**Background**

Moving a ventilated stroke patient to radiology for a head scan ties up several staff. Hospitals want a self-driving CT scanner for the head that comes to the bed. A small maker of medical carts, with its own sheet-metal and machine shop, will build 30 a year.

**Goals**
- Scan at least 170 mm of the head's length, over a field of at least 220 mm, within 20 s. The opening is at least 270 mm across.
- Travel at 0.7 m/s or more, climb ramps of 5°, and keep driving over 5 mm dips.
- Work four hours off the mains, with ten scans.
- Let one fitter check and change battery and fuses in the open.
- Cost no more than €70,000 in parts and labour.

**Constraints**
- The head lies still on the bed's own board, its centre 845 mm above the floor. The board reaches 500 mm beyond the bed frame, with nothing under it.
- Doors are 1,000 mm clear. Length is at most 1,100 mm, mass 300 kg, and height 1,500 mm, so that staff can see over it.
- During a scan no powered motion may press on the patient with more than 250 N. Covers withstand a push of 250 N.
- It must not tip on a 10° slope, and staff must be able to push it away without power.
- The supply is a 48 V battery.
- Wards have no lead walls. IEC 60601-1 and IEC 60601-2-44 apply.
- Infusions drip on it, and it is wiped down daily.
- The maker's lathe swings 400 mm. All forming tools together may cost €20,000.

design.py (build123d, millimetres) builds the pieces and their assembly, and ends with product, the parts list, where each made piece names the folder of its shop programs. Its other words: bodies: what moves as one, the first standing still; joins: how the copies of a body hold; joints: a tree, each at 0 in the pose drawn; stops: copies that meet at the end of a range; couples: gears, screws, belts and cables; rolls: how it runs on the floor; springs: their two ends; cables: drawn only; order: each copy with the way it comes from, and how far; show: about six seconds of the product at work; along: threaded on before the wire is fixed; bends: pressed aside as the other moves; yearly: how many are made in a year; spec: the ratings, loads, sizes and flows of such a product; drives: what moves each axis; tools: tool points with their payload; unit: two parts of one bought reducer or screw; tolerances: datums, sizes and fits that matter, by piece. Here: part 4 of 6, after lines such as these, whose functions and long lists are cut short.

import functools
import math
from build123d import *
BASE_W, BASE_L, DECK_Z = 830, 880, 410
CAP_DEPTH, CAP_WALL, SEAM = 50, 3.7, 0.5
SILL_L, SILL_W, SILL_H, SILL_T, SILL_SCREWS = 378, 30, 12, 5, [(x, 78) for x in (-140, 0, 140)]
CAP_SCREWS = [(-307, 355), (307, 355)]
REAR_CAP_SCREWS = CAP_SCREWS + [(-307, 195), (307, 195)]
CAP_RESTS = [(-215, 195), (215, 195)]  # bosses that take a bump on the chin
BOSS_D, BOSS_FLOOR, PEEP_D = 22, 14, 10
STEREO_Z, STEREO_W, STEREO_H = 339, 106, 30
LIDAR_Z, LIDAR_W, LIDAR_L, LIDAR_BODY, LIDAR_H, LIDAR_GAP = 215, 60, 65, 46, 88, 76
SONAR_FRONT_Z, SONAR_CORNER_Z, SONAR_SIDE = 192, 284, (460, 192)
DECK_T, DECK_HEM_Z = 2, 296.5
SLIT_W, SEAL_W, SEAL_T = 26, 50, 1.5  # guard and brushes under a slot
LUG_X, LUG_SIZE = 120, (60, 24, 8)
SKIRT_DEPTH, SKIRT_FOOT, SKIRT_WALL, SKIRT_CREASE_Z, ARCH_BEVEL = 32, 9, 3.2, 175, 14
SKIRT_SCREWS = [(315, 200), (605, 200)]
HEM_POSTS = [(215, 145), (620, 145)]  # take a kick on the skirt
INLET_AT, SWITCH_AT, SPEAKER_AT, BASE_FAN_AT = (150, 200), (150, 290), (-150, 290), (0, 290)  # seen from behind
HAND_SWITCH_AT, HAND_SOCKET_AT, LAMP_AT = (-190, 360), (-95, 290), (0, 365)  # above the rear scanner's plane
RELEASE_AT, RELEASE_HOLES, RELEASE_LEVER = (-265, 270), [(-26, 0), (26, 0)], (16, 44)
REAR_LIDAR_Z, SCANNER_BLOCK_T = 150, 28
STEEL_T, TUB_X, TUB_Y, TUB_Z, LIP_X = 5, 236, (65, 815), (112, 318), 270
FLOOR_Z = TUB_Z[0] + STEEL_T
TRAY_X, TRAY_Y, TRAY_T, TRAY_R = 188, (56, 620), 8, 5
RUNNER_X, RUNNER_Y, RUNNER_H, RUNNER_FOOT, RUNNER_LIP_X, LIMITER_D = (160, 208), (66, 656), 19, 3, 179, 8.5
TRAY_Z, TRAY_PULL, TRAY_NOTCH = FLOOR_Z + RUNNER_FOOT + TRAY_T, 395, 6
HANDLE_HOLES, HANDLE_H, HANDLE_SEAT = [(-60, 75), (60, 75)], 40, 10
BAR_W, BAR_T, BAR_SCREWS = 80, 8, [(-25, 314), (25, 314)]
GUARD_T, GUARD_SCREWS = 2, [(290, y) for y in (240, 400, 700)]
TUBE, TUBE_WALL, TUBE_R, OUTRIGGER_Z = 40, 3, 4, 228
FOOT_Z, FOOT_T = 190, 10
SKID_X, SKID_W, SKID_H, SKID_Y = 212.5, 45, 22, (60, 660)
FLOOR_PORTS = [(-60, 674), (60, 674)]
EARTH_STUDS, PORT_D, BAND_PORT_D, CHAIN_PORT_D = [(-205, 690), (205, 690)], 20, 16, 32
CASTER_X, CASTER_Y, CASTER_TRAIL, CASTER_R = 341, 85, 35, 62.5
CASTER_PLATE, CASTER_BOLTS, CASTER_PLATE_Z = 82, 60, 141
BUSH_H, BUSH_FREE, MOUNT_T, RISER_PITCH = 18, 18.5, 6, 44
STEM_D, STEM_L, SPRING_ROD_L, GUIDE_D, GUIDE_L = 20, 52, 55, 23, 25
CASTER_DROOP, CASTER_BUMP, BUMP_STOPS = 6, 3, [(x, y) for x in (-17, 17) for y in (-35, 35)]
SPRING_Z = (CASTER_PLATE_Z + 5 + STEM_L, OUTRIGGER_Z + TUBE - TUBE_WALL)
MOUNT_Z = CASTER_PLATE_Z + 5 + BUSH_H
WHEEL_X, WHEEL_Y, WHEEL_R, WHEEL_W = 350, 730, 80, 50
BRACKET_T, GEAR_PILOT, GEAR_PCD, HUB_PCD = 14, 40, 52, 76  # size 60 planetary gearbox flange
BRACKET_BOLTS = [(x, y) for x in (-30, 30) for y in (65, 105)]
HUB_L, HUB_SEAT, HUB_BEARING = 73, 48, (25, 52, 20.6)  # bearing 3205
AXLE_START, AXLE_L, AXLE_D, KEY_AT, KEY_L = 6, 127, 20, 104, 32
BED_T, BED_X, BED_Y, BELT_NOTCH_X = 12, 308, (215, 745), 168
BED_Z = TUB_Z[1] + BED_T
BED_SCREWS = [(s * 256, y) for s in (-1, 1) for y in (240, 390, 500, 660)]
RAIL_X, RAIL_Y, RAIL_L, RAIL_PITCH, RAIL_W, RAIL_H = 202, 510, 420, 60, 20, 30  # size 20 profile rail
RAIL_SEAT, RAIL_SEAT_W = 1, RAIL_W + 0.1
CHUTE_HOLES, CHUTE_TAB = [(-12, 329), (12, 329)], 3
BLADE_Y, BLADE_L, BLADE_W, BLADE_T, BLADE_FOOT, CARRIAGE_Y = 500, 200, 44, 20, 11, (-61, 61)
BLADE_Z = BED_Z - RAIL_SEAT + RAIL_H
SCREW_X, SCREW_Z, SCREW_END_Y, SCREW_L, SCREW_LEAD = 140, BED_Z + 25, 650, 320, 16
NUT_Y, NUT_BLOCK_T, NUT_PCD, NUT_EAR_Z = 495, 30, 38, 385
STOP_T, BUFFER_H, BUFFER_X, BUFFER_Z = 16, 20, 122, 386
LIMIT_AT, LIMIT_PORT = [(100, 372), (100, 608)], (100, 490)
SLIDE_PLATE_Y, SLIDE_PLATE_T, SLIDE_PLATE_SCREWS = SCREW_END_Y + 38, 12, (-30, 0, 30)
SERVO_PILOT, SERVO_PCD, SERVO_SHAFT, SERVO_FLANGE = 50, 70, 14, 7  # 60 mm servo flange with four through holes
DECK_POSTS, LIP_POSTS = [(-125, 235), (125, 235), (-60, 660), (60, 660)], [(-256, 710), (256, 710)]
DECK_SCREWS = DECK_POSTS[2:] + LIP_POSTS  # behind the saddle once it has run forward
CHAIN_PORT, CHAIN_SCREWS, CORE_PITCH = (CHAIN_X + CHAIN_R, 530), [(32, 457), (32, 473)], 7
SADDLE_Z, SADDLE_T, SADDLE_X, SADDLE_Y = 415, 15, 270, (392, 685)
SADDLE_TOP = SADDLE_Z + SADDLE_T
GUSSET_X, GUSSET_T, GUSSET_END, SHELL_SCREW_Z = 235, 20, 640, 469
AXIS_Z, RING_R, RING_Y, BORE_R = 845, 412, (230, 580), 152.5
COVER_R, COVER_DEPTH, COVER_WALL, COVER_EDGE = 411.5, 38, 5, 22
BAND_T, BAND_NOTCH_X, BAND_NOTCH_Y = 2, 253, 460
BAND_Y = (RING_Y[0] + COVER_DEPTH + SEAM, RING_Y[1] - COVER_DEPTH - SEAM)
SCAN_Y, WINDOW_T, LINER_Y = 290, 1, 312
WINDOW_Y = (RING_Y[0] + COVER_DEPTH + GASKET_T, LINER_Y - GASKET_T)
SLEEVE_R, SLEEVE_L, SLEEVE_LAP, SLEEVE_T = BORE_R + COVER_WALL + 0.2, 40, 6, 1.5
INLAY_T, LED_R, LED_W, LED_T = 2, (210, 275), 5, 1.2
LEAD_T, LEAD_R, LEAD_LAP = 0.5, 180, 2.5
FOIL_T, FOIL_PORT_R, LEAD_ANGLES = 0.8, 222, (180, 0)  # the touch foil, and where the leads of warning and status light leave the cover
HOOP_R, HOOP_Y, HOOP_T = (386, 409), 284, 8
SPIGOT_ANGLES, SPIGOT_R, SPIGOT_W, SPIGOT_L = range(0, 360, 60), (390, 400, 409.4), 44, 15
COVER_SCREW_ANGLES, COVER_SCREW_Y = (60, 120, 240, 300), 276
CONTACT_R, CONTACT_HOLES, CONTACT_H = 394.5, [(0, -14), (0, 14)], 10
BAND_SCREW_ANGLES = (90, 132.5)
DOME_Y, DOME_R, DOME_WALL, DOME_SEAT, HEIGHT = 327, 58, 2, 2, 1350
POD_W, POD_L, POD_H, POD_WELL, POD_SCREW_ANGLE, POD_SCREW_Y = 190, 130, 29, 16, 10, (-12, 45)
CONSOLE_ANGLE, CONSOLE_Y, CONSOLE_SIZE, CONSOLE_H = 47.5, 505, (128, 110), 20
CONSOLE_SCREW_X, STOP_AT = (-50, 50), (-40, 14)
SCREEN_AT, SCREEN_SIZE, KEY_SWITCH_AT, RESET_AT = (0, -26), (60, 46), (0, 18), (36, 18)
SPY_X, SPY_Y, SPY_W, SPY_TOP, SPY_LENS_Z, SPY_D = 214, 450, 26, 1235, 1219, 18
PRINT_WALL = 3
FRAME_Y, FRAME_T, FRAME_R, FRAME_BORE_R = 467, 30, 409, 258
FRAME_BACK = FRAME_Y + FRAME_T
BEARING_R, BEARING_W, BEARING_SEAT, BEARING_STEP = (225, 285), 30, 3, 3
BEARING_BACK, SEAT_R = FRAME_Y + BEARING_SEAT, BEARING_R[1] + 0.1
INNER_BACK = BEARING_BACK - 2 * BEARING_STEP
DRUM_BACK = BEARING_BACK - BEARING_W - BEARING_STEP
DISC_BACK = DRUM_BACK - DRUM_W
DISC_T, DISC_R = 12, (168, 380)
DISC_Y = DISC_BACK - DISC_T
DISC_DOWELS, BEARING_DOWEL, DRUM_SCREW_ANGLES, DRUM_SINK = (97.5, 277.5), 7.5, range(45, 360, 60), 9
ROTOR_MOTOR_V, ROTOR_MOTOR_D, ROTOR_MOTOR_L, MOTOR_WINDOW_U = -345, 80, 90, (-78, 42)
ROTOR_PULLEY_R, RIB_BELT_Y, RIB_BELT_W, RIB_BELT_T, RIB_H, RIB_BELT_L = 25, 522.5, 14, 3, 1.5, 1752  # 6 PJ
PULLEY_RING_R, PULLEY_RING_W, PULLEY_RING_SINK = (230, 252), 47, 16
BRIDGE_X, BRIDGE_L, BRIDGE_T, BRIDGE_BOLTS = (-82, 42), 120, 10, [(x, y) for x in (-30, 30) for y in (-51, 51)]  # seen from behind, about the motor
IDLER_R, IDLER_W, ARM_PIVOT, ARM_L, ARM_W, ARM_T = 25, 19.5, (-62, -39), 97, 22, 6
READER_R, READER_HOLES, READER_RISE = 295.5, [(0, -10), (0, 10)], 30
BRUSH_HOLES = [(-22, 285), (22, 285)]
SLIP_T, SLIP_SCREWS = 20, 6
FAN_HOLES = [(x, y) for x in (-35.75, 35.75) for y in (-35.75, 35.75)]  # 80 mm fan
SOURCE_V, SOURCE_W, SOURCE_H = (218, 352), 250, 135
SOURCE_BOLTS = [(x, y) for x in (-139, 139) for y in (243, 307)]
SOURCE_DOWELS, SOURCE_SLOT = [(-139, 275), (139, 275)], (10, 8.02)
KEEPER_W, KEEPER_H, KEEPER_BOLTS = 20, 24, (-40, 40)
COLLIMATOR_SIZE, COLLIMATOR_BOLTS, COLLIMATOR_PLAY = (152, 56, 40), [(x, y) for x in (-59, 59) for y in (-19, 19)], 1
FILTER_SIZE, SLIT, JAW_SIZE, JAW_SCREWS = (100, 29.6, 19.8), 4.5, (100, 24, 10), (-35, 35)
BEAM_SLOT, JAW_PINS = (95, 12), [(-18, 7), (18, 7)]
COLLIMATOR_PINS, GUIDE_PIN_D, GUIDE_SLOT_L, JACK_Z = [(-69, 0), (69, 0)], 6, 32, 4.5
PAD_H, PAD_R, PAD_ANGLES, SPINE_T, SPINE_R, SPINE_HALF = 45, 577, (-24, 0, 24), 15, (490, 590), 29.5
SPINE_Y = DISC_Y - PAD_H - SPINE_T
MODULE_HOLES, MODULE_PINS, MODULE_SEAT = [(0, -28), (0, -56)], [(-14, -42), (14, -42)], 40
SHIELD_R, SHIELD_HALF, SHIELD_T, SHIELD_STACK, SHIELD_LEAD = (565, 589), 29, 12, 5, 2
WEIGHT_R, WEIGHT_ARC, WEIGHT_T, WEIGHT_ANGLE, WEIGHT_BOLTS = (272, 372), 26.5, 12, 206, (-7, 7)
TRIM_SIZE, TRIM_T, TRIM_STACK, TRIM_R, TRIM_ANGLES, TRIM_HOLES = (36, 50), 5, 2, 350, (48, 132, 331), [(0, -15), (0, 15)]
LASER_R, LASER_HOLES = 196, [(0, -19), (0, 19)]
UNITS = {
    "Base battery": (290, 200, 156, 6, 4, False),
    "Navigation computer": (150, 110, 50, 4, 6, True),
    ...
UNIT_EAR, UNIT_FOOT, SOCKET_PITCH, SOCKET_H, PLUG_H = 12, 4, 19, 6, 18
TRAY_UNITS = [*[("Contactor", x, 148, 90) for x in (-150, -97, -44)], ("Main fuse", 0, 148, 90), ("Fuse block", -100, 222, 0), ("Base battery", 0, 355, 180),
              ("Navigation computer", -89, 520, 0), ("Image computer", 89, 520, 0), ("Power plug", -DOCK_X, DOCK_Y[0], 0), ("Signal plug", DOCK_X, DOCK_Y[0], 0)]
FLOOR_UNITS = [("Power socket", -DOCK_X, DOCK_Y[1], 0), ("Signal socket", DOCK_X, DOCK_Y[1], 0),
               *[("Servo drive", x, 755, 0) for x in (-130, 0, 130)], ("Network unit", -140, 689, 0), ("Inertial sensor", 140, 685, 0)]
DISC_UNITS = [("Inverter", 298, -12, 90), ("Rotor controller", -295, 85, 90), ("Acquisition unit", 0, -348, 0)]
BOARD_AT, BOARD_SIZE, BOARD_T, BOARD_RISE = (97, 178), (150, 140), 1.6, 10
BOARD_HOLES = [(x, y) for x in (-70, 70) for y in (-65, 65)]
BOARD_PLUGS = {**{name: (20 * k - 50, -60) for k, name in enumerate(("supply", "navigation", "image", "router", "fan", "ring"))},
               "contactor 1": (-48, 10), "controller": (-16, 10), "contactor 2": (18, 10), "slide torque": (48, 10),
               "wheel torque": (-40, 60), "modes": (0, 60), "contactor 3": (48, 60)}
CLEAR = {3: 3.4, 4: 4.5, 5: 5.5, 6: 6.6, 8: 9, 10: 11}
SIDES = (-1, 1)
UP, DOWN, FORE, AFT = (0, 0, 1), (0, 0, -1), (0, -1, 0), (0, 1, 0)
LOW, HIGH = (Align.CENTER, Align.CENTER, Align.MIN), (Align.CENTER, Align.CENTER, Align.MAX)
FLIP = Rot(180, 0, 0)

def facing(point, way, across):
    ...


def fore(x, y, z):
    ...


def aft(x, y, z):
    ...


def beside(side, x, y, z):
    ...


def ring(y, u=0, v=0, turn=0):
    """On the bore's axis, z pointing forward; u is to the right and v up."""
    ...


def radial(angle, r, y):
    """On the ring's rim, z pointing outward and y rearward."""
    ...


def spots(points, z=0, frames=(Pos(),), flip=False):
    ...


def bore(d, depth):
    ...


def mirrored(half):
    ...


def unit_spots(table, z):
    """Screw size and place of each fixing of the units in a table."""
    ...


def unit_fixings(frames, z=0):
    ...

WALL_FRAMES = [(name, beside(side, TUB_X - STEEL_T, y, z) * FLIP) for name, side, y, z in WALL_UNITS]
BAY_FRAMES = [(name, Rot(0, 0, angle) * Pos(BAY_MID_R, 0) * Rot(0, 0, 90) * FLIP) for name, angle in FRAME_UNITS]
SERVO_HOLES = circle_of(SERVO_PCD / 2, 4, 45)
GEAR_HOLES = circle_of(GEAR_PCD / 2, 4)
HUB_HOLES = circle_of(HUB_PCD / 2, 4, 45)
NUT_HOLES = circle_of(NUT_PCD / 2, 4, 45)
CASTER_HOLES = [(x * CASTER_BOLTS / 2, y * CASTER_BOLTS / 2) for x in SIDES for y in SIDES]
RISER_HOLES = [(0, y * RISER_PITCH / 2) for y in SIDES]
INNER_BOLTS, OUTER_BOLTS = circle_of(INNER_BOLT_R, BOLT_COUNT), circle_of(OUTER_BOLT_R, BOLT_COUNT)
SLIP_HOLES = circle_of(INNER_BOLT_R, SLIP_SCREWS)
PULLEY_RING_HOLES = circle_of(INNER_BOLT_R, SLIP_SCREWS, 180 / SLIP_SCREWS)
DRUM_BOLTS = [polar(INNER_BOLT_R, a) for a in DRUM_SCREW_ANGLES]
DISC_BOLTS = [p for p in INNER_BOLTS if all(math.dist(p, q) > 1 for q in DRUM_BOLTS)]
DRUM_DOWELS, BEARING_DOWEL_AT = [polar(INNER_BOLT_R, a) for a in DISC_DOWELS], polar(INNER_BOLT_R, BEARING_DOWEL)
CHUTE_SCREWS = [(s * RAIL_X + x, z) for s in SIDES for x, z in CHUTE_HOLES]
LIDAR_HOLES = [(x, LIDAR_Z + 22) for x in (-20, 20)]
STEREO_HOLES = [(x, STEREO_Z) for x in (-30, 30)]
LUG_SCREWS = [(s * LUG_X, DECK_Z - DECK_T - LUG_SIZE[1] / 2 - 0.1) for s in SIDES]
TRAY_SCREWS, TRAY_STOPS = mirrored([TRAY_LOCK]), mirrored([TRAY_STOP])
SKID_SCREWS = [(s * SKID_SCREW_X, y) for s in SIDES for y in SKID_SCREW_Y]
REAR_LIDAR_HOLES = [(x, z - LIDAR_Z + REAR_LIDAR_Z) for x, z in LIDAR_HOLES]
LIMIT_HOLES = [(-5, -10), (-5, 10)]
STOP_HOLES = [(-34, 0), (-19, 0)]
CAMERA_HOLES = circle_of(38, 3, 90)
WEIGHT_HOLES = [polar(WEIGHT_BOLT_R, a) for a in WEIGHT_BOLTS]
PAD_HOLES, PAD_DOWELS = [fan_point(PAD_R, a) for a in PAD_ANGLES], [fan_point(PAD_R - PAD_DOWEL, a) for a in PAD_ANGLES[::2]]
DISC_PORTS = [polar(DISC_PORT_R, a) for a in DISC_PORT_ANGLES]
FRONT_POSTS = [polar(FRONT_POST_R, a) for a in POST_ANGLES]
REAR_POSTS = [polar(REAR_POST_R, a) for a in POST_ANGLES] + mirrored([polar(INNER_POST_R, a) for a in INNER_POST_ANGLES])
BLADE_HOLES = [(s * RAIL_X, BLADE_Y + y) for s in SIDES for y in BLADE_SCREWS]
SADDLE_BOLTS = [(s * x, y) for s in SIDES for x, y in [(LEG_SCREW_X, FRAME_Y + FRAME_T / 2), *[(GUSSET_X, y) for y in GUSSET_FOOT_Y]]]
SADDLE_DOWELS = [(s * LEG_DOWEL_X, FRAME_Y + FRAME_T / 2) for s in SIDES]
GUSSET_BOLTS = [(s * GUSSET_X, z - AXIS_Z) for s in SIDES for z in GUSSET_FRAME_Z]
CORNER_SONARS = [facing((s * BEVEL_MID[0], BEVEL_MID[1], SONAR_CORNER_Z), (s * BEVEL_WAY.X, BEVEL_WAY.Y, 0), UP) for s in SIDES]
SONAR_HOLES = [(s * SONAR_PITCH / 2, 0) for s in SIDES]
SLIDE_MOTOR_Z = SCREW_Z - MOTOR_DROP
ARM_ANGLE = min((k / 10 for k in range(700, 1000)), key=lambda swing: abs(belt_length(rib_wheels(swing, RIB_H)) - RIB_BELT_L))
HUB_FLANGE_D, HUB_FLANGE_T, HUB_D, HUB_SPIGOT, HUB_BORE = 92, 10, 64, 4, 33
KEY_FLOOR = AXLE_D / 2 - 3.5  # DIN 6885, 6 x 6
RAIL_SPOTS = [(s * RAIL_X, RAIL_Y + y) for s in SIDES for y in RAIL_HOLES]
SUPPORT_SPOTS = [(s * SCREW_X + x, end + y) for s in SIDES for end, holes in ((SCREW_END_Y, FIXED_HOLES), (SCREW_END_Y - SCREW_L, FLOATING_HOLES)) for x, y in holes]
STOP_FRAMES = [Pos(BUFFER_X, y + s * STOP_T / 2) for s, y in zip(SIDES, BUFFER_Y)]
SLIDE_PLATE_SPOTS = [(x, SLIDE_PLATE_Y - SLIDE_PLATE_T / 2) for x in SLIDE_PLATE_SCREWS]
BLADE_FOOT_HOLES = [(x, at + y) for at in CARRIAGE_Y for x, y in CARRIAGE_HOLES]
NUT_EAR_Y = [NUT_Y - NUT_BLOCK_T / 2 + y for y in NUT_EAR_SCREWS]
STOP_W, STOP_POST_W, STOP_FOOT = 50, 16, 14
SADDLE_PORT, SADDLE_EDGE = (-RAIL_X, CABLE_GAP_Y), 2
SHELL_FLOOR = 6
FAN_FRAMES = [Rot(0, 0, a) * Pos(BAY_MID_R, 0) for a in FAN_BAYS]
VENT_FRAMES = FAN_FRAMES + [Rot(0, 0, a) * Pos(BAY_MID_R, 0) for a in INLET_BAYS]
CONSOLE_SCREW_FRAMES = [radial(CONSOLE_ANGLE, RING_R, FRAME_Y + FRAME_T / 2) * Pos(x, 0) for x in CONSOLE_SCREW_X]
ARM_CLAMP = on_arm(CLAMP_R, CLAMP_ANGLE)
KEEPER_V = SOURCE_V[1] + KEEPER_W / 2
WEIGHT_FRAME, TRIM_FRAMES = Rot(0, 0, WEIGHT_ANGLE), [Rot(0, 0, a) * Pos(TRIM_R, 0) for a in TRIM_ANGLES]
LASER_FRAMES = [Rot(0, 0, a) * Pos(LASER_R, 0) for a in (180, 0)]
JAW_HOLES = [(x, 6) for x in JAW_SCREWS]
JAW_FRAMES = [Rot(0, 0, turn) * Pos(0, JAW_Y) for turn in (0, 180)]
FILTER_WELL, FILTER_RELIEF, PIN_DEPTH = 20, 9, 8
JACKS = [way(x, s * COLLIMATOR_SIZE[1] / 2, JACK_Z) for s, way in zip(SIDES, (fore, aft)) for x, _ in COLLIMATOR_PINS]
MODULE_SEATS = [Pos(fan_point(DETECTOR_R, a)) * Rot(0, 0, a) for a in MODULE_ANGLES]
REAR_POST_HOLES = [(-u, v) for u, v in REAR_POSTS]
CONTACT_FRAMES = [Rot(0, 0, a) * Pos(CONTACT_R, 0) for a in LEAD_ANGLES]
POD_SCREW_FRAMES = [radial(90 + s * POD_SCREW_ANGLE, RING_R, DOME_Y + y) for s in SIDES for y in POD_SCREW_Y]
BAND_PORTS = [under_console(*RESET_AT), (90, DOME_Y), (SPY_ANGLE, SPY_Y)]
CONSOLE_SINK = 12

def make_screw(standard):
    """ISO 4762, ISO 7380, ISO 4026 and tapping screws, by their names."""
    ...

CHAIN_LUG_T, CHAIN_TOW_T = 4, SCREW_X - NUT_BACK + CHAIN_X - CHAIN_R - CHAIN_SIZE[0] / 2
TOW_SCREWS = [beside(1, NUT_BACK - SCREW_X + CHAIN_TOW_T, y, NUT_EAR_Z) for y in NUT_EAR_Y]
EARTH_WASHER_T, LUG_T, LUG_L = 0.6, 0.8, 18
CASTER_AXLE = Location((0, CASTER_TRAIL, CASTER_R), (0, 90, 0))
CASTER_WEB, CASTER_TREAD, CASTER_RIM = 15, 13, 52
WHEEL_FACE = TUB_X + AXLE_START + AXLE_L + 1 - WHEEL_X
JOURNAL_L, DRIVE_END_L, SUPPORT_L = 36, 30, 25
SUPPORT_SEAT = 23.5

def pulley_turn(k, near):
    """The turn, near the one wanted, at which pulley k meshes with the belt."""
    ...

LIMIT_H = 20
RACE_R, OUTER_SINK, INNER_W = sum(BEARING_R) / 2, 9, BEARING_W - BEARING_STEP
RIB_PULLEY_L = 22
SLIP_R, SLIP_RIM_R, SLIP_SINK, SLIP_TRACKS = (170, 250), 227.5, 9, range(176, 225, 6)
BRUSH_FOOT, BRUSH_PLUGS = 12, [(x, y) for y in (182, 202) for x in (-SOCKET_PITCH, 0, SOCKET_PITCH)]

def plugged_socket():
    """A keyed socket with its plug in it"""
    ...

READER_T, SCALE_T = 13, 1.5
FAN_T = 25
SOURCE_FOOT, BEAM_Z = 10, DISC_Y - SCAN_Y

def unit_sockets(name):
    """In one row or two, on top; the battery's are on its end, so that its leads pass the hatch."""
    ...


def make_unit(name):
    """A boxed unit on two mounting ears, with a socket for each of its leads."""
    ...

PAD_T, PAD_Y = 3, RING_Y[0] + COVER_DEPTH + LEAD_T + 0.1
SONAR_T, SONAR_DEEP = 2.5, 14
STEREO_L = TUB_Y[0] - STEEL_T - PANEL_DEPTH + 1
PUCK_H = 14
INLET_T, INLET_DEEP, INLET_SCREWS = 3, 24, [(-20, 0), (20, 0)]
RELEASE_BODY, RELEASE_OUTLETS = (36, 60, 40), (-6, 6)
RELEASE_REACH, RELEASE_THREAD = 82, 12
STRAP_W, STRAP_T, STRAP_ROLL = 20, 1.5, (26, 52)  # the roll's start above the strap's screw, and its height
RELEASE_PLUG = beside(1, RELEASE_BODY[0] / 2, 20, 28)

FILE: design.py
def make_brake_release():
    """Its lever stands out through the rear cap, and lifts both wheel brakes only while it is held up; its two contacts open as it leaves its rest."""
    with BuildPart() as release:
        with BuildSketch():
            RectangleRounded(64, 40, 4)
        extrude(amount=UNIT_FOOT)
        Box(*RELEASE_BODY, align=LOW)
        Box(*RELEASE_LEVER, RELEASE_REACH, align=LOW)
        fillet(release.edges().filter_by(Axis.X).group_by(Axis.Z)[-1], 8)
        with Locations((0, 0, RELEASE_REACH)):
            bore(5, RELEASE_THREAD)
        with Locations(RELEASE_PLUG):
            add(plugged_socket())
        with Locations(*spots(RELEASE_HOLES, UNIT_FOOT)):
            bore(CLEAR[4], UNIT_FOOT)
    return release.part


def make_release_strap():
    """Screwed to the lever's end, z = 0, and drawn rolled up on its press stud; pulled out, its loop comes to hand height."""
    cap, (start, high) = BASE_L - TUB_Y[1] - STEEL_T - RELEASE_REACH, STRAP_ROLL
    with BuildPart() as strap:
        with Locations((0, -10, 0)):
            Box(STRAP_W, 10 + start + high / 2, STRAP_T, align=(Align.CENTER, Align.MIN, Align.MIN))
        with BuildSketch(Plane.YZ), Locations((start + high / 2, (STRAP_T + cap + 1) / 2)):
            SlotOverall(high, STRAP_T - cap - 1)
        extrude(amount=STRAP_W / 2, both=True)
        with Locations((0, start + high / 2, cap)):
            Cylinder(6, 2, align=LOW)
        with Locations((0, 0, STRAP_T)):
            bore(CLEAR[5], STRAP_T)
    return strap.part


SPEAKER_T = 18


def make_speaker():
    with BuildPart() as speaker:
        Cylinder(25, 3, align=HIGH)
        with Locations((0, 0, -3)):
            Cone(13, 23, 8, align=HIGH)
        Cylinder(13, SPEAKER_T, align=HIGH)
        Cone(8, 21, 7, align=HIGH, mode=Mode.SUBTRACT)
    return speaker.part


# ---------------------------------------------------------------- where every copy stands, left before right

CASTERS = [Pos(s * CASTER_X, CASTER_Y) for s in SIDES]
AXLES = [beside(s, TUB_X, WHEEL_Y, WHEEL_R) for s in SIDES]
SPINDLES = [AXLES[0] * Rot(0, 0, 180), AXLES[1]]
HUBS = [f * Pos(0, 0, BRACKET_T) for f in AXLES]
WHEELS = [f * Pos(0, 0, WHEEL_X - TUB_X) for f in SPINDLES]
FRONT_CAP, REAR_CAP = fore(0, CAP_DEPTH, 0), aft(0, BASE_L - CAP_DEPTH, 0)
FRONT_WALL, REAR_WALL = fore(0, TUB_Y[0], 0), aft(0, TUB_Y[1], 0)
SKIRTS = [beside(s, BASE_W / 2 - SKIRT_DEPTH, 0, 0) for s in SIDES]
SKIRT_POSTS = [beside(s, TUB_X, y, z) for s in SIDES for y, z in SKIRT_SCREWS]
HEM_POST_FRAMES = [beside(s, TUB_X, y, z) for s in SIDES for y, z in HEM_POSTS]
SONARS = [fore(0, 0, SONAR_FRONT_Z), *CORNER_SONARS, *[beside(s, BASE_W / 2, *SONAR_SIDE) for s in SIDES]]
INLET, MAIN_SWITCH, HAND_SWITCH, HAND_SOCKET, LAMP = (REAR_CAP * Pos(*at, CAP_DEPTH) for at in (INLET_AT, SWITCH_AT, HAND_SWITCH_AT, HAND_SOCKET_AT, LAMP_AT))
BRAKE_RELEASE, REAR_LIDAR = REAR_WALL * Pos(*RELEASE_AT, STEEL_T), REAR_WALL * Pos(0, REAR_LIDAR_Z, STEEL_T + SCANNER_BLOCK_T)
BASE_FAN = REAR_WALL * Pos(*BASE_FAN_AT, STEEL_T)
BOARD = Pos(*BOARD_AT, TRAY_Z + BOARD_RISE)
BED = Pos(0, 0, BED_Z)
BLADES = [Pos(s * RAIL_X, BLADE_Y, BLADE_Z) for s in SIDES]
NUTS = [fore(s * SCREW_X, NUT_Y, SCREW_Z) for s in SIDES]
PULLEY_Y = SLIDE_PLATE_Y + 1
SCREW_PULLEYS = [aft(s * SCREW_X, PULLEY_Y, SCREW_Z) * Rot(0, 0, pulley_turn(k, 90)) for s, k in zip(SIDES, (1, 2))]
BALL_SCREWS = [f * Pos(0, 0, SCREW_END_Y - PULLEY_Y) * FLIP for f in SCREW_PULLEYS]

SLIDE_MOTOR = aft(0, SLIDE_PLATE_Y - SLIDE_PLATE_T, SLIDE_MOTOR_Z)
SLIDE_SHAFT = SLIDE_MOTOR * Rot(0, 0, pulley_turn(0, 270))
SLIDE_PULLEY = SLIDE_SHAFT * Pos(0, 0, SLIDE_PLATE_T + 1)
LIMITS = [BED * Pos(at) for at in LIMIT_AT]
STOPS = [BED * f for f in STOP_FRAMES]
FRAME_FACE, FRAME_REAR, DISC = ring(FRAME_Y), ring(FRAME_BACK), ring(DISC_Y)
ROTOR_MOTOR = aft(0, FRAME_BACK, AXIS_Z + ROTOR_MOTOR_V)
ARM = ROTOR_MOTOR * Pos(*ARM_PIVOT, BRIDGE_T) * Rot(0, 0, ARM_ANGLE)
IDLER = ARM * Pos(ARM_L, 0, ARM_T)
RIB_PULLEY, RIB_BELT = (ROTOR_MOTOR * Pos(0, 0, RIB_BELT_Y - FRAME_BACK - width / 2) for width in (RIB_PULLEY_L, RIB_BELT_W))
READER = ring(FRAME_Y, -READER_R)
RING_FANS = [FRAME_REAR * f * FLIP for f in FAN_FRAMES]
SLIP_RING, BRUSHES = aft(0, INNER_BACK, AXIS_Z), aft(0, FRAME_BACK, AXIS_Z)
PULLEY_RING = SLIP_RING * Pos(0, 0, SLIP_T)
COLLIMATOR = facing((0, SCAN_Y, AXIS_Z + SOURCE_V[0]), DOWN, (1, 0, 0))
JAWS = [COLLIMATOR * f * Pos(0, 0, COLLIMATOR_SIZE[2]) for f in JAW_FRAMES]
FRONT_COVER, REAR_COVER = ring(RING_Y[0] + COVER_DEPTH), aft(0, RING_Y[1] - COVER_DEPTH, AXIS_Z)
POD, CONSOLE = radial(90, RING_R, DOME_Y), radial(CONSOLE_ANGLE, RING_R, CONSOLE_Y)
DOME_CAMERA = POD * Pos(0, 0, POD_H - POD_WELL)
STOP_BUTTON, KEY_SWITCH, RESET_BUTTON = (CONSOLE * Pos(*at, CONSOLE_H) for at in (STOP_AT, KEY_SWITCH_AT, RESET_AT))
CONTACTS = [ring(HOOP_Y) * f for f in CONTACT_FRAMES]
UNIT_FRAMES = [*[(name, Pos(x, y, z) * Rot(0, 0, turn)) for table, z in ((TRAY_UNITS, TRAY_Z), (FLOOR_UNITS, FLOOR_Z)) for name, x, y, turn in table],
               *WALL_FRAMES, *[(name, FRAME_REAR * frame) for name, frame in BAY_FRAMES],
               *[(name, DISC * Pos(x, y) * Rot(0, 0, turn)) for name, x, y, turn in DISC_UNITS]]
MODULE_FRAMES = [ring(SPINE_Y) * seat for seat in MODULE_SEATS]
LASERS, TRIMS = ([DISC * f for f in frames] for frames in (LASER_FRAMES, TRIM_FRAMES))
RING_DUCTS = [REAR_COVER * f * Pos(0, 0, COVER_DEPTH - COVER_WALL - 0.1) * FLIP for f in VENT_FRAMES]

# Clips that keep the rotor's cables and those on the covers apart
LINING_R, LINING_Y = RING_R - BAND_T - LEAD_T, RING_Y[0] + COVER_WALL + LEAD_T + 0.1
FLAT_LEAD_R, LINING_CLIP_R = 325, (345, 370)  # outside the path of the source's end cap
WARNING_CLIPS, STATUS_CLIPS = ([*[ring(LINING_Y, turn=angle) * Pos(r, 0) * FLIP for r in LINING_CLIP_R], *[radial(angle, LINING_R - 0.1, y) * Rot(0, 0, 90) * FLIP for y in (340, 410)]]
                               for angle in LEAD_ANGLES)
DOME_CLIPS = [radial(90, LINING_R - 0.1, y) * Rot(0, 0, 90) * FLIP for y in (365, 410)]
CROSS_CLIPS = [DISC * Rot(0, 0, a) * Pos(180, 0, 0.05) * Rot(0, 0, 90) for a in range(30, 180, 30)]
DATA_CLIPS = [DISC * Pos(u, v, 0.05) * Rot(0, 0, 295) for u, v in ((-205, -90), (-140, -240))]
COVER_CLIPS, ROTOR_CLIPS = WARNING_CLIPS[:2] + STATUS_CLIPS[:2] + WARNING_CLIPS[2:] + STATUS_CLIPS[2:] + DOME_CLIPS, CROSS_CLIPS + DATA_CLIPS


def lifted(frames, z, flip=False):
    return spots([(0, 0)], z, frames, flip)


def sideways(frames, r, z):
    """A set screw's place in a hub."""
    return [f * Location((r, 0, z), (0, 90, 0)) for f in frames]


PLACES = {
    "Tub": [Pos(0, 0, TUB_Z[0])],
    "Front bulkhead": [FRONT_WALL],
    "Rear bulkhead": [REAR_WALL],
    "Outrigger": [beside(s, TUB_X, CASTER_Y, OUTRIGGER_Z + TUBE / 2) for s in SIDES],
    "Caster stub": lifted(CASTERS, FOOT_Z + FOOT_T),
    "Caster foot": lifted(CASTERS, FOOT_Z),
    "Skid": [fore(s * SKID_X, SKID_Y[1], TUB_Z[0]) for s in SIDES],
    "Tray runner": [aft(0, RUNNER_Y[0], FLOOR_Z), fore(0, RUNNER_Y[1], FLOOR_Z)],
    "Runner sleeve": spots(SKID_SCREWS, FLOOR_Z + RUNNER_H),
    "Sill": [facing((-SILL_L / 2, TUB_Y[0] - SILL_T, TUB_Z[0] - SILL_T), (1, 0, 0), AFT)],
    "Caster riser": lifted(CASTERS, MOUNT_Z + MOUNT_T),
    "Caster mount": lifted(CASTERS, MOUNT_Z),
    "Stem bush": lifted(CASTERS, FOOT_Z - GUIDE_L),
    "Caster bush": spots(CASTER_HOLES, MOUNT_Z - (BUSH_H + BUSH_FREE) / 2, CASTERS),
    "Caster nut": spots(CASTER_HOLES, MOUNT_Z + MOUNT_T, CASTERS),
    "Caster spring": lifted(CASTERS, SPRING_Z[0]),
    "Caster plate": lifted(CASTERS, CASTER_PLATE_Z),
    "Caster body": CASTERS,
    "Caster wheels": [f * CASTER_AXLE for f in CASTERS],
    "Caster tyre": [f * CASTER_AXLE * Pos(0, 0, s * (CASTER_WEB + 0.7 + CASTER_TREAD / 2)) for f in CASTERS for s in SIDES],
    "Wheel bracket": AXLES,
    "Wheel gearmotor": SPINDLES,
    "Gearmotor shaft": SPINDLES,
    "Axle": lifted(SPINDLES, AXLE_START),
    "Wheel hub": HUBS,
    "Hub bearing outer": lifted(HUBS, HUB_SEAT),
    "Hub bearing inner": lifted(HUBS, HUB_SEAT),
    "Hub circlip": lifted(HUBS, HUB_SEAT + HUB_BEARING[2] + 0.05),
    "Wheel key": [f * Pos(KEY_FLOOR, 0, AXLE_START + KEY_AT) for f in SPINDLES],
    "Drive wheel": WHEELS,
    "Drive tyre": WHEELS,
    "Wheel washer": lifted(WHEELS, WHEEL_FACE),
    **{name: [frame for unit, frame in UNIT_FRAMES if unit == name] for name in UNITS},
    "Tray": [Pos(0, 0, TRAY_Z - TRAY_T)],
    "Tray handle": [Pos(0, HANDLE_HOLES[0][1], TRAY_Z)],
    "Earth washer": spots(EARTH_STUDS, FLOOR_Z),
    "Earth lug": spots(EARTH_STUDS, FLOOR_Z + EARTH_WASHER_T),
    "Cable gland": spots(FLOOR_PORTS, FLOOR_Z),
    "Gland nut": spots(FLOOR_PORTS, TUB_Z[0], flip=True),
    "Chassis bush": spots([(0, STEREO_Z)], 0, [FRONT_WALL], True) + [beside(s, TUB_X, *SONAR_SIDE) for s in SIDES] + spots([(0, REAR_LIDAR_HOLES[0][1])], 0, [REAR_WALL], True),
    "Plate bush": spots([LIMIT_PORT], 0, [BED]) + spots(DISC_PORTS, 0, [DISC]),
    "Bed bush": spots([CHAIN_PORT], TUB_Z[1], flip=True),
    "Saddle bush": spots([SADDLE_PORT], SADDLE_TOP),
    "Band bush": [radial(angle, RING_R, y) for angle, y in BAND_PORTS[:2]],
    "Fixed chain": [Pos()],
    "Moving chain": [Pos()],
    "Wire clip": COVER_CLIPS + ROTOR_CLIPS,
    "Board standoff": spots(BOARD_HOLES, -BOARD_RISE, [BOARD]),
    "Safety board": [BOARD],
    "Scanner bar": [FRONT_WALL * Pos(0, 0, -BAR_T)],
    "Scanner block": spots([(0, REAR_LIDAR_HOLES[0][1])], STEEL_T, [REAR_WALL]),
    "Laser scanner": [FRONT_WALL * Pos(0, LIDAR_Z), REAR_LIDAR],
    "Brake release": [BRAKE_RELEASE],
    "Release strap": [BRAKE_RELEASE * Pos(0, 0, RELEASE_REACH)],
    "Stereo camera": [FRONT_WALL * Pos(0, STEREO_Z, STEEL_T)],
    "Stereo glass": [FRONT_WALL * Pos(0, STEREO_Z, STEEL_T + STEREO_L - 3)],
    "Fan": [BASE_FAN, *RING_FANS],
    "Bed": [Pos(0, 0, TUB_Z[1])],
    "Well guard": [Location((0, 0, TUB_Z[1]), (0, 180, 0)), Pos(0, 0, TUB_Z[1] - GUARD_T)],
    "Drip chute": [Pos(s * RAIL_X, 0) for s in SIDES],
    "Rail": [BED * Pos(s * RAIL_X, RAIL_Y, -RAIL_SEAT) for s in SIDES],
    "Carriage": [BED * Pos(s * RAIL_X, BLADE_Y + y, -RAIL_SEAT) for s in SIDES for y in CARRIAGE_Y],
    "Blade": BLADES,
    "Ball screw": BALL_SCREWS,
    "Ball nut": NUTS,
    "Nut block": [NUTS[0] * Location((0, 0, NUT_BLOCK_T), (0, 180, 0)), NUTS[1]],
    "Fixed support": [BED * Pos(s * SCREW_X, SCREW_END_Y) for s in SIDES],
    "Fixed bearings": lifted(BALL_SCREWS, -SUPPORT_L),
    "Screw lock nut": lifted(BALL_SCREWS, -SUPPORT_L, True),
    "Floating support": [BED * Pos(s * SCREW_X, SCREW_END_Y - SCREW_L) for s in SIDES],
    "Floating bearing": lifted(BALL_SCREWS, SCREW_L),
    "Screw pulley": SCREW_PULLEYS,
    "Slide motor plate": [SLIDE_MOTOR],
    "Slide motor": [SLIDE_MOTOR],
    "Slide motor nut": spots(SERVO_HOLES, SLIDE_PLATE_T, [SLIDE_MOTOR]),
    "Slide motor shaft": [SLIDE_SHAFT],
    "Slide motor pulley": [SLIDE_PULLEY],
    "Slide belt": [aft(0, PULLEY_Y + 10.5, SCREW_Z)],
    "Stop block": STOPS,
    "Buffer": [f * way(0, -s * STOP_T / 2, BUFFER_Z - BED_Z) for f, s, way in zip(STOPS, SIDES, (aft, fore))],
    "Limit switch": LIMITS,
    "Short post": spots(DECK_POSTS + LIP_POSTS, 0, [BED]) + spots(REAR_POSTS, 0, [FRAME_REAR], True),
    "Skirt post": SKIRT_POSTS,
    "Hem post": HEM_POST_FRAMES,
    "Deck": [Pos(0, 0, DECK_Z)],
    "Deck lug": spots(LUG_SCREWS, STEEL_T, [FRONT_WALL]),
    "Slot guard": [Pos(s * RAIL_X, 0, DECK_Z - DECK_T - GUARD_T) for s in SIDES],
    "Slot seal": [Pos(s * RAIL_X, 0, DECK_Z - DECK_T - GUARD_T - SEAL_T) for s in SIDES],
    "Left skirt": SKIRTS[:1],
    "Right skirt": SKIRTS[1:],
    "Front cap": [FRONT_CAP],
    "Rear cap": [REAR_CAP],
    "Cap boss": spots(CAP_RESTS + CAP_SCREWS, STEEL_T, [FRONT_WALL]) + spots(REAR_CAP_SCREWS, STEEL_T, [REAR_WALL]),
    "Sonar": SONARS,
    "Sonar rim": spots(SONAR_HOLES, SONAR_T - 1.5, SONARS),
    "Mains inlet": [INLET],
    "Inlet nut": spots(INLET_SCREWS, -CAP_WALL, [INLET], True),
    "Main switch": [MAIN_SWITCH],
    "Warning lamp": [LAMP],
    "Hand switch socket": [HAND_SOCKET],
    "Hand switch holder": [HAND_SWITCH],
    "Hand switch": [HAND_SWITCH],
    "Switch nut": lifted([MAIN_SWITCH, LAMP, HAND_SOCKET], -CAP_WALL, True),
    "Base duct": [REAR_CAP * Pos(*BASE_FAN_AT, CAP_DEPTH - CAP_WALL - 0.1) * FLIP],
    "Speaker": [REAR_CAP * Pos(*SPEAKER_AT, CAP_DEPTH - CAP_WALL - 0.1)],
    "Saddle plate": [Pos(0, 0, SADDLE_Z)],
    "Saddle dowel": spots(SADDLE_DOWELS, SADDLE_TOP - 12),
    "Gusset": [facing((s * GUSSET_X, FRAME_BACK, SADDLE_TOP), (1, 0, 0), AFT) for s in SIDES],
    "Left saddle shell": [Pos(0, 0, SADDLE_TOP)],
    "Right saddle shell": [Pos(0, 0, SADDLE_TOP)],
    "Ring frame": [FRAME_REAR],
    "Main bearing outer": [ring(BEARING_BACK)],
    "Main bearing inner": [ring(INNER_BACK)],
    "Drum": [ring(DRUM_BACK)],
    "Drum dowel": spots(DRUM_DOWELS, -13, [ring(DISC_BACK)]) + spots([BEARING_DOWEL_AT], -11, [ring(DRUM_BACK)]),
    "Encoder scale": [ring(DRUM_BACK - 3)],
    "Reader block": [READER],
    "Encoder head": lifted([READER], READER_RISE),
    "Motor bridge": [ROTOR_MOTOR],
    "Idler arm": [ARM],
    "Pivot washer": lifted([ARM], ARM_T),
    "Clamp washer": spots([ARM_CLAMP], BRIDGE_T + ARM_T, [ROTOR_MOTOR]),
    "Idler hub": [IDLER],
    "Idler": [IDLER],
    "Rotor motor": [ROTOR_MOTOR],
    "Rotor motor shaft": [ROTOR_MOTOR],
    "Rotor pulley": [RIB_PULLEY],
    "Rotor belt": [RIB_BELT],
    "Pulley ring": [PULLEY_RING],
    "Slip ring": [SLIP_RING],
    "Brush block": [BRUSHES],
    "Rotor disc": [ring(DISC_BACK)],
    "X-ray source": [DISC],
    "Disc dowel": spots(SOURCE_DOWELS + PAD_DOWELS, -DISC_T, [DISC]),
    "Pad dowel": spots(PAD_DOWELS, PAD_H - 12, [DISC]),
    "Guide pin": spots(COLLIMATOR_PINS, -PIN_DEPTH, [COLLIMATOR]),
    "Collimator pin": spots(JAW_PINS, -PIN_DEPTH, JAWS),
    "Collimator washer": spots(COLLIMATOR_BOLTS, COLLIMATOR_SIZE[2], [COLLIMATOR]),
    "Source keeper": [DISC * Pos(0, KEEPER_V)],
    "Collimator": [COLLIMATOR],
    "Bowtie filter": [COLLIMATOR * Location((0, -FILTER_SIZE[1] / 2, FILTER_WELL), (-90, 0, 0))],
    "Collimator jaw": JAWS,
    "Detector pad": [DISC * Pos(at) * Rot(0, 0, a) for at, a in zip(PAD_HOLES, PAD_ANGLES)],
    "Detector spine": [ring(DISC_Y - PAD_H)],
    "Detector module": MODULE_FRAMES,
    "Beam stop": [ring(SPINE_Y - k * SHIELD_T) for k in range(SHIELD_STACK)],
    "Beam stop lining": [ring(SPINE_Y)],
    "Balance weight": [DISC * WEIGHT_FRAME],
    "Trim weight": [f * Pos(0, 0, k * TRIM_T) for k in range(TRIM_STACK) for f in TRIMS],
    "Localiser": LASERS,
    "Band": [ring(BAND_Y[1])],
    "Band lining": [ring(BAND_Y[1])],
    "Front cover": [FRONT_COVER],
    "Front lining": [FRONT_COVER],
    "Cover spigot": [FRONT_COVER * Rot(0, 0, a) for a in SPIGOT_ANGLES],
    "Spigot insert": [radial(a, SPIGOT_R[2] - 0.1, COVER_SCREW_Y) for a in COVER_SCREW_ANGLES],
    "Contact pad": lifted(CONTACTS, HOOP_Y - PAD_Y - PAD_T),
    "Contact block": CONTACTS,
    "Band hoop": [ring(HOOP_Y + HOOP_T)],
    "Long post": spots(FRONT_POSTS, 0, [FRAME_FACE]),
    "Warning light strip": [ring(RING_Y[0] + INLAY_T + LED_T + 0.15)],
    "Status light strip": [ring(RING_Y[0] + INLAY_T + LED_T + 0.15)],
    "Touch foil": [ring(RING_Y[0] + INLAY_T - 0.05)],
    "Warning light guide": [ring(RING_Y[0] + INLAY_T - FOIL_T - 0.1)],
    "Status light guide": [ring(RING_Y[0] + INLAY_T - 0.05)],
    "Rear cover": [REAR_COVER],
    "Rear lining": [REAR_COVER],
    "Ring duct": RING_DUCTS,
    "Duct lining": [f * Pos(0, 0, LEAD_T) for f in RING_DUCTS],
    "Bore liner": [ring(BAND_Y[1])],
    "Scan window": [ring(WINDOW_Y[1], turn=180)],  # its seam on top
    "Window gasket": [FRONT_COVER * FLIP, ring(LINER_Y)],
    "Liner sleeve": [ring(BAND_Y[1] + SLEEVE_LAP, turn=180)],
    "Dome housing": [POD],
    "Dome camera base": [DOME_CAMERA],
    "Dome camera head": lifted([DOME_CAMERA], PUCK_H),
    "Dome": lifted([POD], POD_H - DOME_SEAT),
    "Console": [CONSOLE],
    "Touch screen": [CONSOLE * Pos(*SCREEN_AT, CONSOLE_H - 4.95)],
    "Stop button": [STOP_BUTTON],
    "Stop button head": [STOP_BUTTON],
    "Key switch": [KEY_SWITCH],
    "Reset button": [RESET_BUTTON],
    "Stop button nut": lifted([STOP_BUTTON, KEY_SWITCH, RESET_BUTTON], -PRINT_WALL, True),
    "Camera post": [Pos(SPY_X, SPY_Y, SPY_TOP)],
    "Patient camera": [fore(SPY_X, SPY_Y - SPY_W / 2 + 19.5, SPY_LENS_Z)],
}

# The set screws that serve as stops, and the screws of wheel drives, slide and rotor, go in with medium threadlocker.
SCREWS = {
    "Skid screw": ("ISO4762 M6x35", spots(SKID_SCREWS, FLOOR_Z + RUNNER_H + 1)),
    "Sill screw": ("ISO7380 M5x10", spots(SILL_SCREWS, TUB_Z[0] - SILL_T, flip=True)),
    "Riser screw": ("ISO4762 M8x35", spots(RISER_HOLES, MOUNT_Z, CASTERS, True)),
    "Caster bolt": ("ISO4762 M6x50", spots(CASTER_HOLES, CASTER_PLATE_Z - CASTER_DROOP, CASTERS, True)),
    "Bump stop": ("ISO4026 M5x35", spots(BUMP_STOPS, MOUNT_Z - BUSH_H + CASTER_BUMP + 35, CASTERS)),
    "Bracket screw": ("ISO4762 M8x16", spots(BRACKET_BOLTS, -STEEL_T, AXLES, True)),
    "Gearmotor screw": ("ISO4762 M5x16", spots(GEAR_HOLES, BRACKET_T - 5.5, AXLES)),
    "Hub screw": ("ISO4762 M6x20", spots(HUB_HOLES, HUB_FLANGE_T, HUBS)),
    "Wheel screw": ("ISO4762 M8x20", lifted(WHEELS, WHEEL_FACE + 3)),
    "Tray screw": ("ISO4762 M6x16", spots(TRAY_SCREWS, TRAY_Z)),
    "Tray stop screw": ("ISO4026 M5x25", spots(TRAY_STOPS, FLOOR_Z + RUNNER_H)),
    "Handle screw": ("ISO4762 M6x16", spots(HANDLE_HOLES, TRAY_Z + HANDLE_SEAT)),
    "Battery screw": ("ISO4762 M6x10", [spot for d, spot in unit_spots(TRAY_UNITS, TRAY_Z + UNIT_FOOT) if d == 6]),
    "Tray unit screw": ("ISO4762 M4x10", [spot for d, spot in unit_spots(TRAY_UNITS, TRAY_Z + UNIT_FOOT) if d == 4]),
    "Floor unit screw": ("ISO4762 M4x8", [spot for _, spot in unit_spots(FLOOR_UNITS, FLOOR_Z + UNIT_FOOT)]),
    "Wall unit screw": ("ISO4762 M4x8", unit_fixings(WALL_FRAMES, UNIT_FOOT)),
    "Earth screw": ("ISO4762 M4x6", spots(EARTH_STUDS, FLOOR_Z + EARTH_WASHER_T + LUG_T)),
    "Board screw": ("ISO4762 M3x6", spots(BOARD_HOLES, BOARD_T, [BOARD])),
    "Stereo screw": ("ISO4762 M4x12", spots(STEREO_HOLES, 0, [FRONT_WALL], True)),
    "Scanner screw": ("ISO4762 M4x16", spots(LIDAR_HOLES, -BAR_T, [FRONT_WALL], True)),
    "Rear scanner screw": ("ISO4762 M4x40", spots(REAR_LIDAR_HOLES, 0, [REAR_WALL], True)),
    "Release screw": ("ISO4762 M4x8", spots(RELEASE_HOLES, UNIT_FOOT, [BRAKE_RELEASE])),
    "Strap screw": ("ISO7380 M5x10", lifted(PLACES["Release strap"], STRAP_T)),
    "Bar screw": ("ISO4762 M5x12", spots(BAR_SCREWS, STEEL_T, [FRONT_WALL])),
    "Base fan screw": ("ISO4762 M4x30", spots(FAN_HOLES, FAN_T, [BASE_FAN])),
    "Skirt post screw": ("ISO4762 M5x16", lifted(SKIRT_POSTS + HEM_POST_FRAMES, -STEEL_T, True)),
    "Bed screw": ("ISO4762 M6x16", spots(BED_SCREWS, TUB_Z[1] - STEEL_T, flip=True)),
    "Rail screw": ("ISO4762 M5x20", spots(RAIL_SPOTS, 9 - RAIL_SEAT, [BED])),
    "Support screw": ("ISO4762 M6x35", spots(SUPPORT_SPOTS, SUPPORT_SEAT, [BED])),
    "Motor plate screw": ("ISO4762 M5x25", spots(SLIDE_PLATE_SPOTS, 0, [BED])),
    "Slide motor screw": ("ISO4762 M5x25", spots(SERVO_HOLES, -SERVO_FLANGE, [SLIDE_MOTOR], True)),
    "Stop block screw": ("ISO4762 M6x25", spots(STOP_HOLES, STOP_FOOT, STOPS)),
    "Limit switch screw": ("ISO4762 M4x30", spots(LIMIT_HOLES, LIMIT_H, LIMITS)),
    "Deck post screw": ("ISO4762 M5x25", spots(DECK_POSTS, -BED_T, [BED], True)),
    "Lip post screw": ("ISO4762 M5x30", spots(LIP_POSTS, TUB_Z[1] - STEEL_T, flip=True)),
    "Guard screw": ("ISO4762 M4x10", spots(mirrored(GUARD_SCREWS), TUB_Z[1] - GUARD_T, flip=True)),
    "Chute screw": ("ISO4762 M4x8", spots(CHUTE_SCREWS, STEEL_T + CHUTE_TAB, [REAR_WALL])),
    "Chain screw": ("ISO4762 M5x12", spots(CHAIN_SCREWS, BED_Z + CHAIN_LUG_T)),
    "Tow screw": ("ISO4762 M5x16", TOW_SCREWS),
    "Deck screw": ("ISO7380 M5x12", spots(DECK_SCREWS, DECK_Z)),
    "Lug screw": ("ISO4762 M4x12", lifted(PLACES["Deck lug"], LUG_SIZE[2])),
    "Skirt screw": ("ISO7380 M5x12", lifted(SKIRT_POSTS, BASE_W / 2 - TUB_X)),
    "Cap screw": ("ISO4762 M4x20", lifted(PLACES["Cap boss"][len(CAP_RESTS):], BOSS_FLOOR)),
    "Inlet screw": ("ISO4762 M3x12", spots(INLET_SCREWS, INLET_T, [INLET])),
    "Screw pulley grub": ("ISO4026 M4x8", sideways(SCREW_PULLEYS, 12.2, 4)),
    "Slide pulley grub": ("ISO4026 M4x5", sideways([SLIDE_PULLEY], 14, 4)),
    "Rotor pulley grub": ("ISO4026 M4x10", sideways([RIB_PULLEY], 19, RIB_PULLEY_L / 2)),
    "Blade foot screw": ("ISO4762 M5x16", spots(BLADE_FOOT_HOLES, BLADE_FOOT, BLADES)),
    "Ball nut screw": ("ISO4762 M5x20", spots(NUT_HOLES, -10, NUTS, True)),
    "Nut block screw": ("ISO4762 M6x30", [beside(s, RAIL_X + BLADE_T / 2, y, NUT_EAR_Z) for s in SIDES for y in NUT_EAR_Y]),
    "Blade screw": ("ISO4762 M10x35", spots(BLADE_HOLES, SADDLE_TOP)),
    "Saddle screw": ("ISO4762 M10x25", spots(SADDLE_BOLTS, SADDLE_Z + 10, flip=True)),
    "Gusset screw": ("ISO4762 M10x45", spots(GUSSET_BOLTS, 0, [FRAME_FACE])),
    "Shell screw": ("ISO4762 M5x16", [f for s in SIDES for f in (fore(s * GUSSET_X, FRAME_Y - SHELL_FLOOR, SHELL_SCREW_Z), aft(s * GUSSET_X, GUSSET_END + SHELL_FLOOR, SHELL_SCREW_Z))]),
    "Bearing screw": ("ISO4762 M8x35", spots(OUTER_BOLTS, BEARING_W - OUTER_SINK, [ring(BEARING_BACK)])),

    "Bridge screw": ("ISO4762 M6x16", spots(BRIDGE_BOLTS, BRIDGE_T - 6.5, [ROTOR_MOTOR])),
    "Rotor motor screw": ("ISO4762 M5x12", spots(GEAR_HOLES, BRIDGE_T - 5.5, [ROTOR_MOTOR])),
    "Pivot screw": ("ISO4762 M8x16", lifted(PLACES["Pivot washer"], 1.6)),
    "Clamp screw": ("ISO4762 M6x16", lifted(PLACES["Clamp washer"], 1.6)),
    "Idler screw": ("ISO4762 M8x25", lifted([IDLER], IDLER_W)),
    "Encoder screw": ("ISO4762 M4x50", spots(READER_HOLES, READER_RISE + READER_T, [READER])),
    "Brush screw": ("ISO4762 M5x20", spots(BRUSH_HOLES, BRUSH_FOOT, [BRUSHES])),
    "Ring fan screw": ("ISO4762 M4x35", spots(FAN_HOLES, FAN_T, RING_FANS)),
    "Frame unit screw": ("ISO4762 M4x12", [FRAME_REAR * spot for spot in unit_fixings(BAY_FRAMES, UNIT_FOOT)]),
    "Long post screw": ("ISO4762 M5x40", spots(FRONT_POSTS, 0, [FRAME_REAR], True)),
    "Hoop screw": ("ISO4762 M5x20", spots(FRONT_POSTS, 0, [ring(HOOP_Y)])),
    "Contact screw": ("ISO4762 M3x16", spots(CONTACT_HOLES, CONTACT_H, CONTACTS)),
    "Front cover screw": ("ISO7380 M4x10", [radial(a, RING_R, COVER_SCREW_Y) for a in COVER_SCREW_ANGLES]),
    "Short post screw": ("ISO4762 M5x40", spots(REAR_POSTS, 0, [FRAME_FACE])),
    "Rear cover screw": ("ISO7380 M5x16", spots(REAR_POST_HOLES, COVER_DEPTH, [REAR_COVER])),
    "Band screw": ("ISO7380 M4x12", [radial(a, RING_R, FRAME_Y + FRAME_T / 2) for a in BAND_SCREW_ANGLES]),
    "Console screw": ("ISO4762 M4x25", lifted(CONSOLE_SCREW_FRAMES, CONSOLE_H - CONSOLE_SINK)),
    "Dome housing screw": ("TAPPING 4.2x13", lifted(POD_SCREW_FRAMES, -BAND_T - 0.02, True)),
    "Dome camera screw": ("ISO4762 M3x8", spots(CAMERA_HOLES, -PRINT_WALL, [DOME_CAMERA], True)),
    "Drum screw": ("ISO4762 M8x45", spots(DRUM_BOLTS, -DRUM_SINK, [ring(DISC_BACK)])),
    "Disc screw": ("ISO4762 M8x60", spots(DISC_BOLTS, -8.2, [DISC])),
    "Slip ring screw": ("ISO4762 M8x20", spots(SLIP_HOLES, SLIP_T - SLIP_SINK, [SLIP_RING])),
    "Pulley ring screw": ("ISO4762 M8x60", spots(PULLEY_RING_HOLES, PULLEY_RING_W - PULLEY_RING_SINK, [PULLEY_RING])),
    "Source screw": ("ISO4762 M8x20", spots(SOURCE_BOLTS, SOURCE_FOOT, [DISC])),
    "Keeper screw": ("ISO4762 M8x35", spots([(u, KEEPER_V) for u in KEEPER_BOLTS], KEEPER_H, [DISC])),
    "Collimator screw": ("ISO4762 M5x50", lifted(PLACES["Collimator washer"], 1)),
    "Jack screw": ("ISO4026 M4x25", [COLLIMATOR * f for f in JACKS]),
    "Jaw screw": ("ISO4762 M4x16", spots(JAW_HOLES, JAW_SIZE[2], JAWS)),
    "Module screw": ("ISO4762 M4x50", spots(MODULE_HOLES, MODULE_SEAT, MODULE_FRAMES)),
    "Spine screw": ("ISO4762 M8x130", spots(PAD_HOLES, PAD_H + SPINE_T + SHIELD_STACK * SHIELD_T, [DISC])),
    "Weight screw": ("ISO4762 M8x20", spots(WEIGHT_HOLES, WEIGHT_T, [DISC * WEIGHT_FRAME])),
    "Trim screw": ("ISO4762 M6x20", spots(TRIM_HOLES, TRIM_STACK * TRIM_T, TRIMS)),
    "Disc unit screw": ("ISO4762 M5x12", [DISC * spot for d, spot in unit_spots(DISC_UNITS, UNIT_FOOT) if d == 5]),
    "Light unit screw": ("ISO4762 M4x12", [DISC * spot for d, spot in unit_spots(DISC_UNITS, UNIT_FOOT) if d == 4] + spots(LASER_HOLES, UNIT_FOOT, LASERS)),
}
PLACES.update({name: places for name, (_, places) in SCREWS.items()})


def placed(name, shape=None):
    shape = shape or (make_unit(name) if name in UNITS else make_screw(SCREWS[name][0]))
    return [place * shape for place in PLACES[name]]


def copies(*names, only=None):
    return [f"{name}-{k}" for name in names for k in only or range(1, len(PLACES[name]) + 1)]


COVER_CLIP_COPIES, ROTOR_CLIP_COPIES = copies("Wire clip")[:len(COVER_CLIPS)], copies("Wire clip")[len(COVER_CLIPS):]
CLIP_SEATS = ["Front lining-1"] * 4 + ["Band lining-1"] * 6 + ["Rotor disc-1"] * len(ROTOR_CLIPS)


# ---------------------------------------------------------------- cable ways

def plug(name, k, copy=1):
    """Where the lead leaves plug k of a unit; z points along it."""
    return PLACES[name][copy - 1] * unit_sockets(name)[k] * Pos(0, 0, PLUG_H)


def socket(name, k):
    return plug(name, k).position


DOCKS = {"Power": ("charger", "to converter", "from converter", "inverter minus", "inverter plus", "drive 4", "to switch", "from switch", "drive 1", "drive 2", "drive 3"),
         "Signal": ("hub", "stereo", "ring", "navigation", "image", "controller", "router", "bus", "slide torque", "wheel torque", "fan", "modes")}
SAFETY_PLUGS = ("front scanner", "charger", "ring", "router", "lamp", "release", "controller", "modes", "encoder 1", "encoder 3", "rear scanner", "hand switch")


def dock(half, name):
    """A lead's plug on the tray's or the tub's half of its drawer connector."""
    kind, = [kind for kind, names in DOCKS.items() if name in names]
    return plug(f"{kind} {half}", DOCKS[kind].index(name))


def safety(name):
    return plug("Safety controller", SAFETY_PLUGS.index(name))


def board_plug(name):
    return BOARD * Pos(*BOARD_PLUGS[name], BOARD_T + 12)


def back_of(frame, deep=0, x=0, y=0):
    return frame * Pos(x, y, -deep) * FLIP


def point(frame, x=0, y=0, z=0):
    return (frame * Pos(x, y, z)).position


def in_ring(u, v, y):
    return Vector(u, y, AXIS_Z + v)
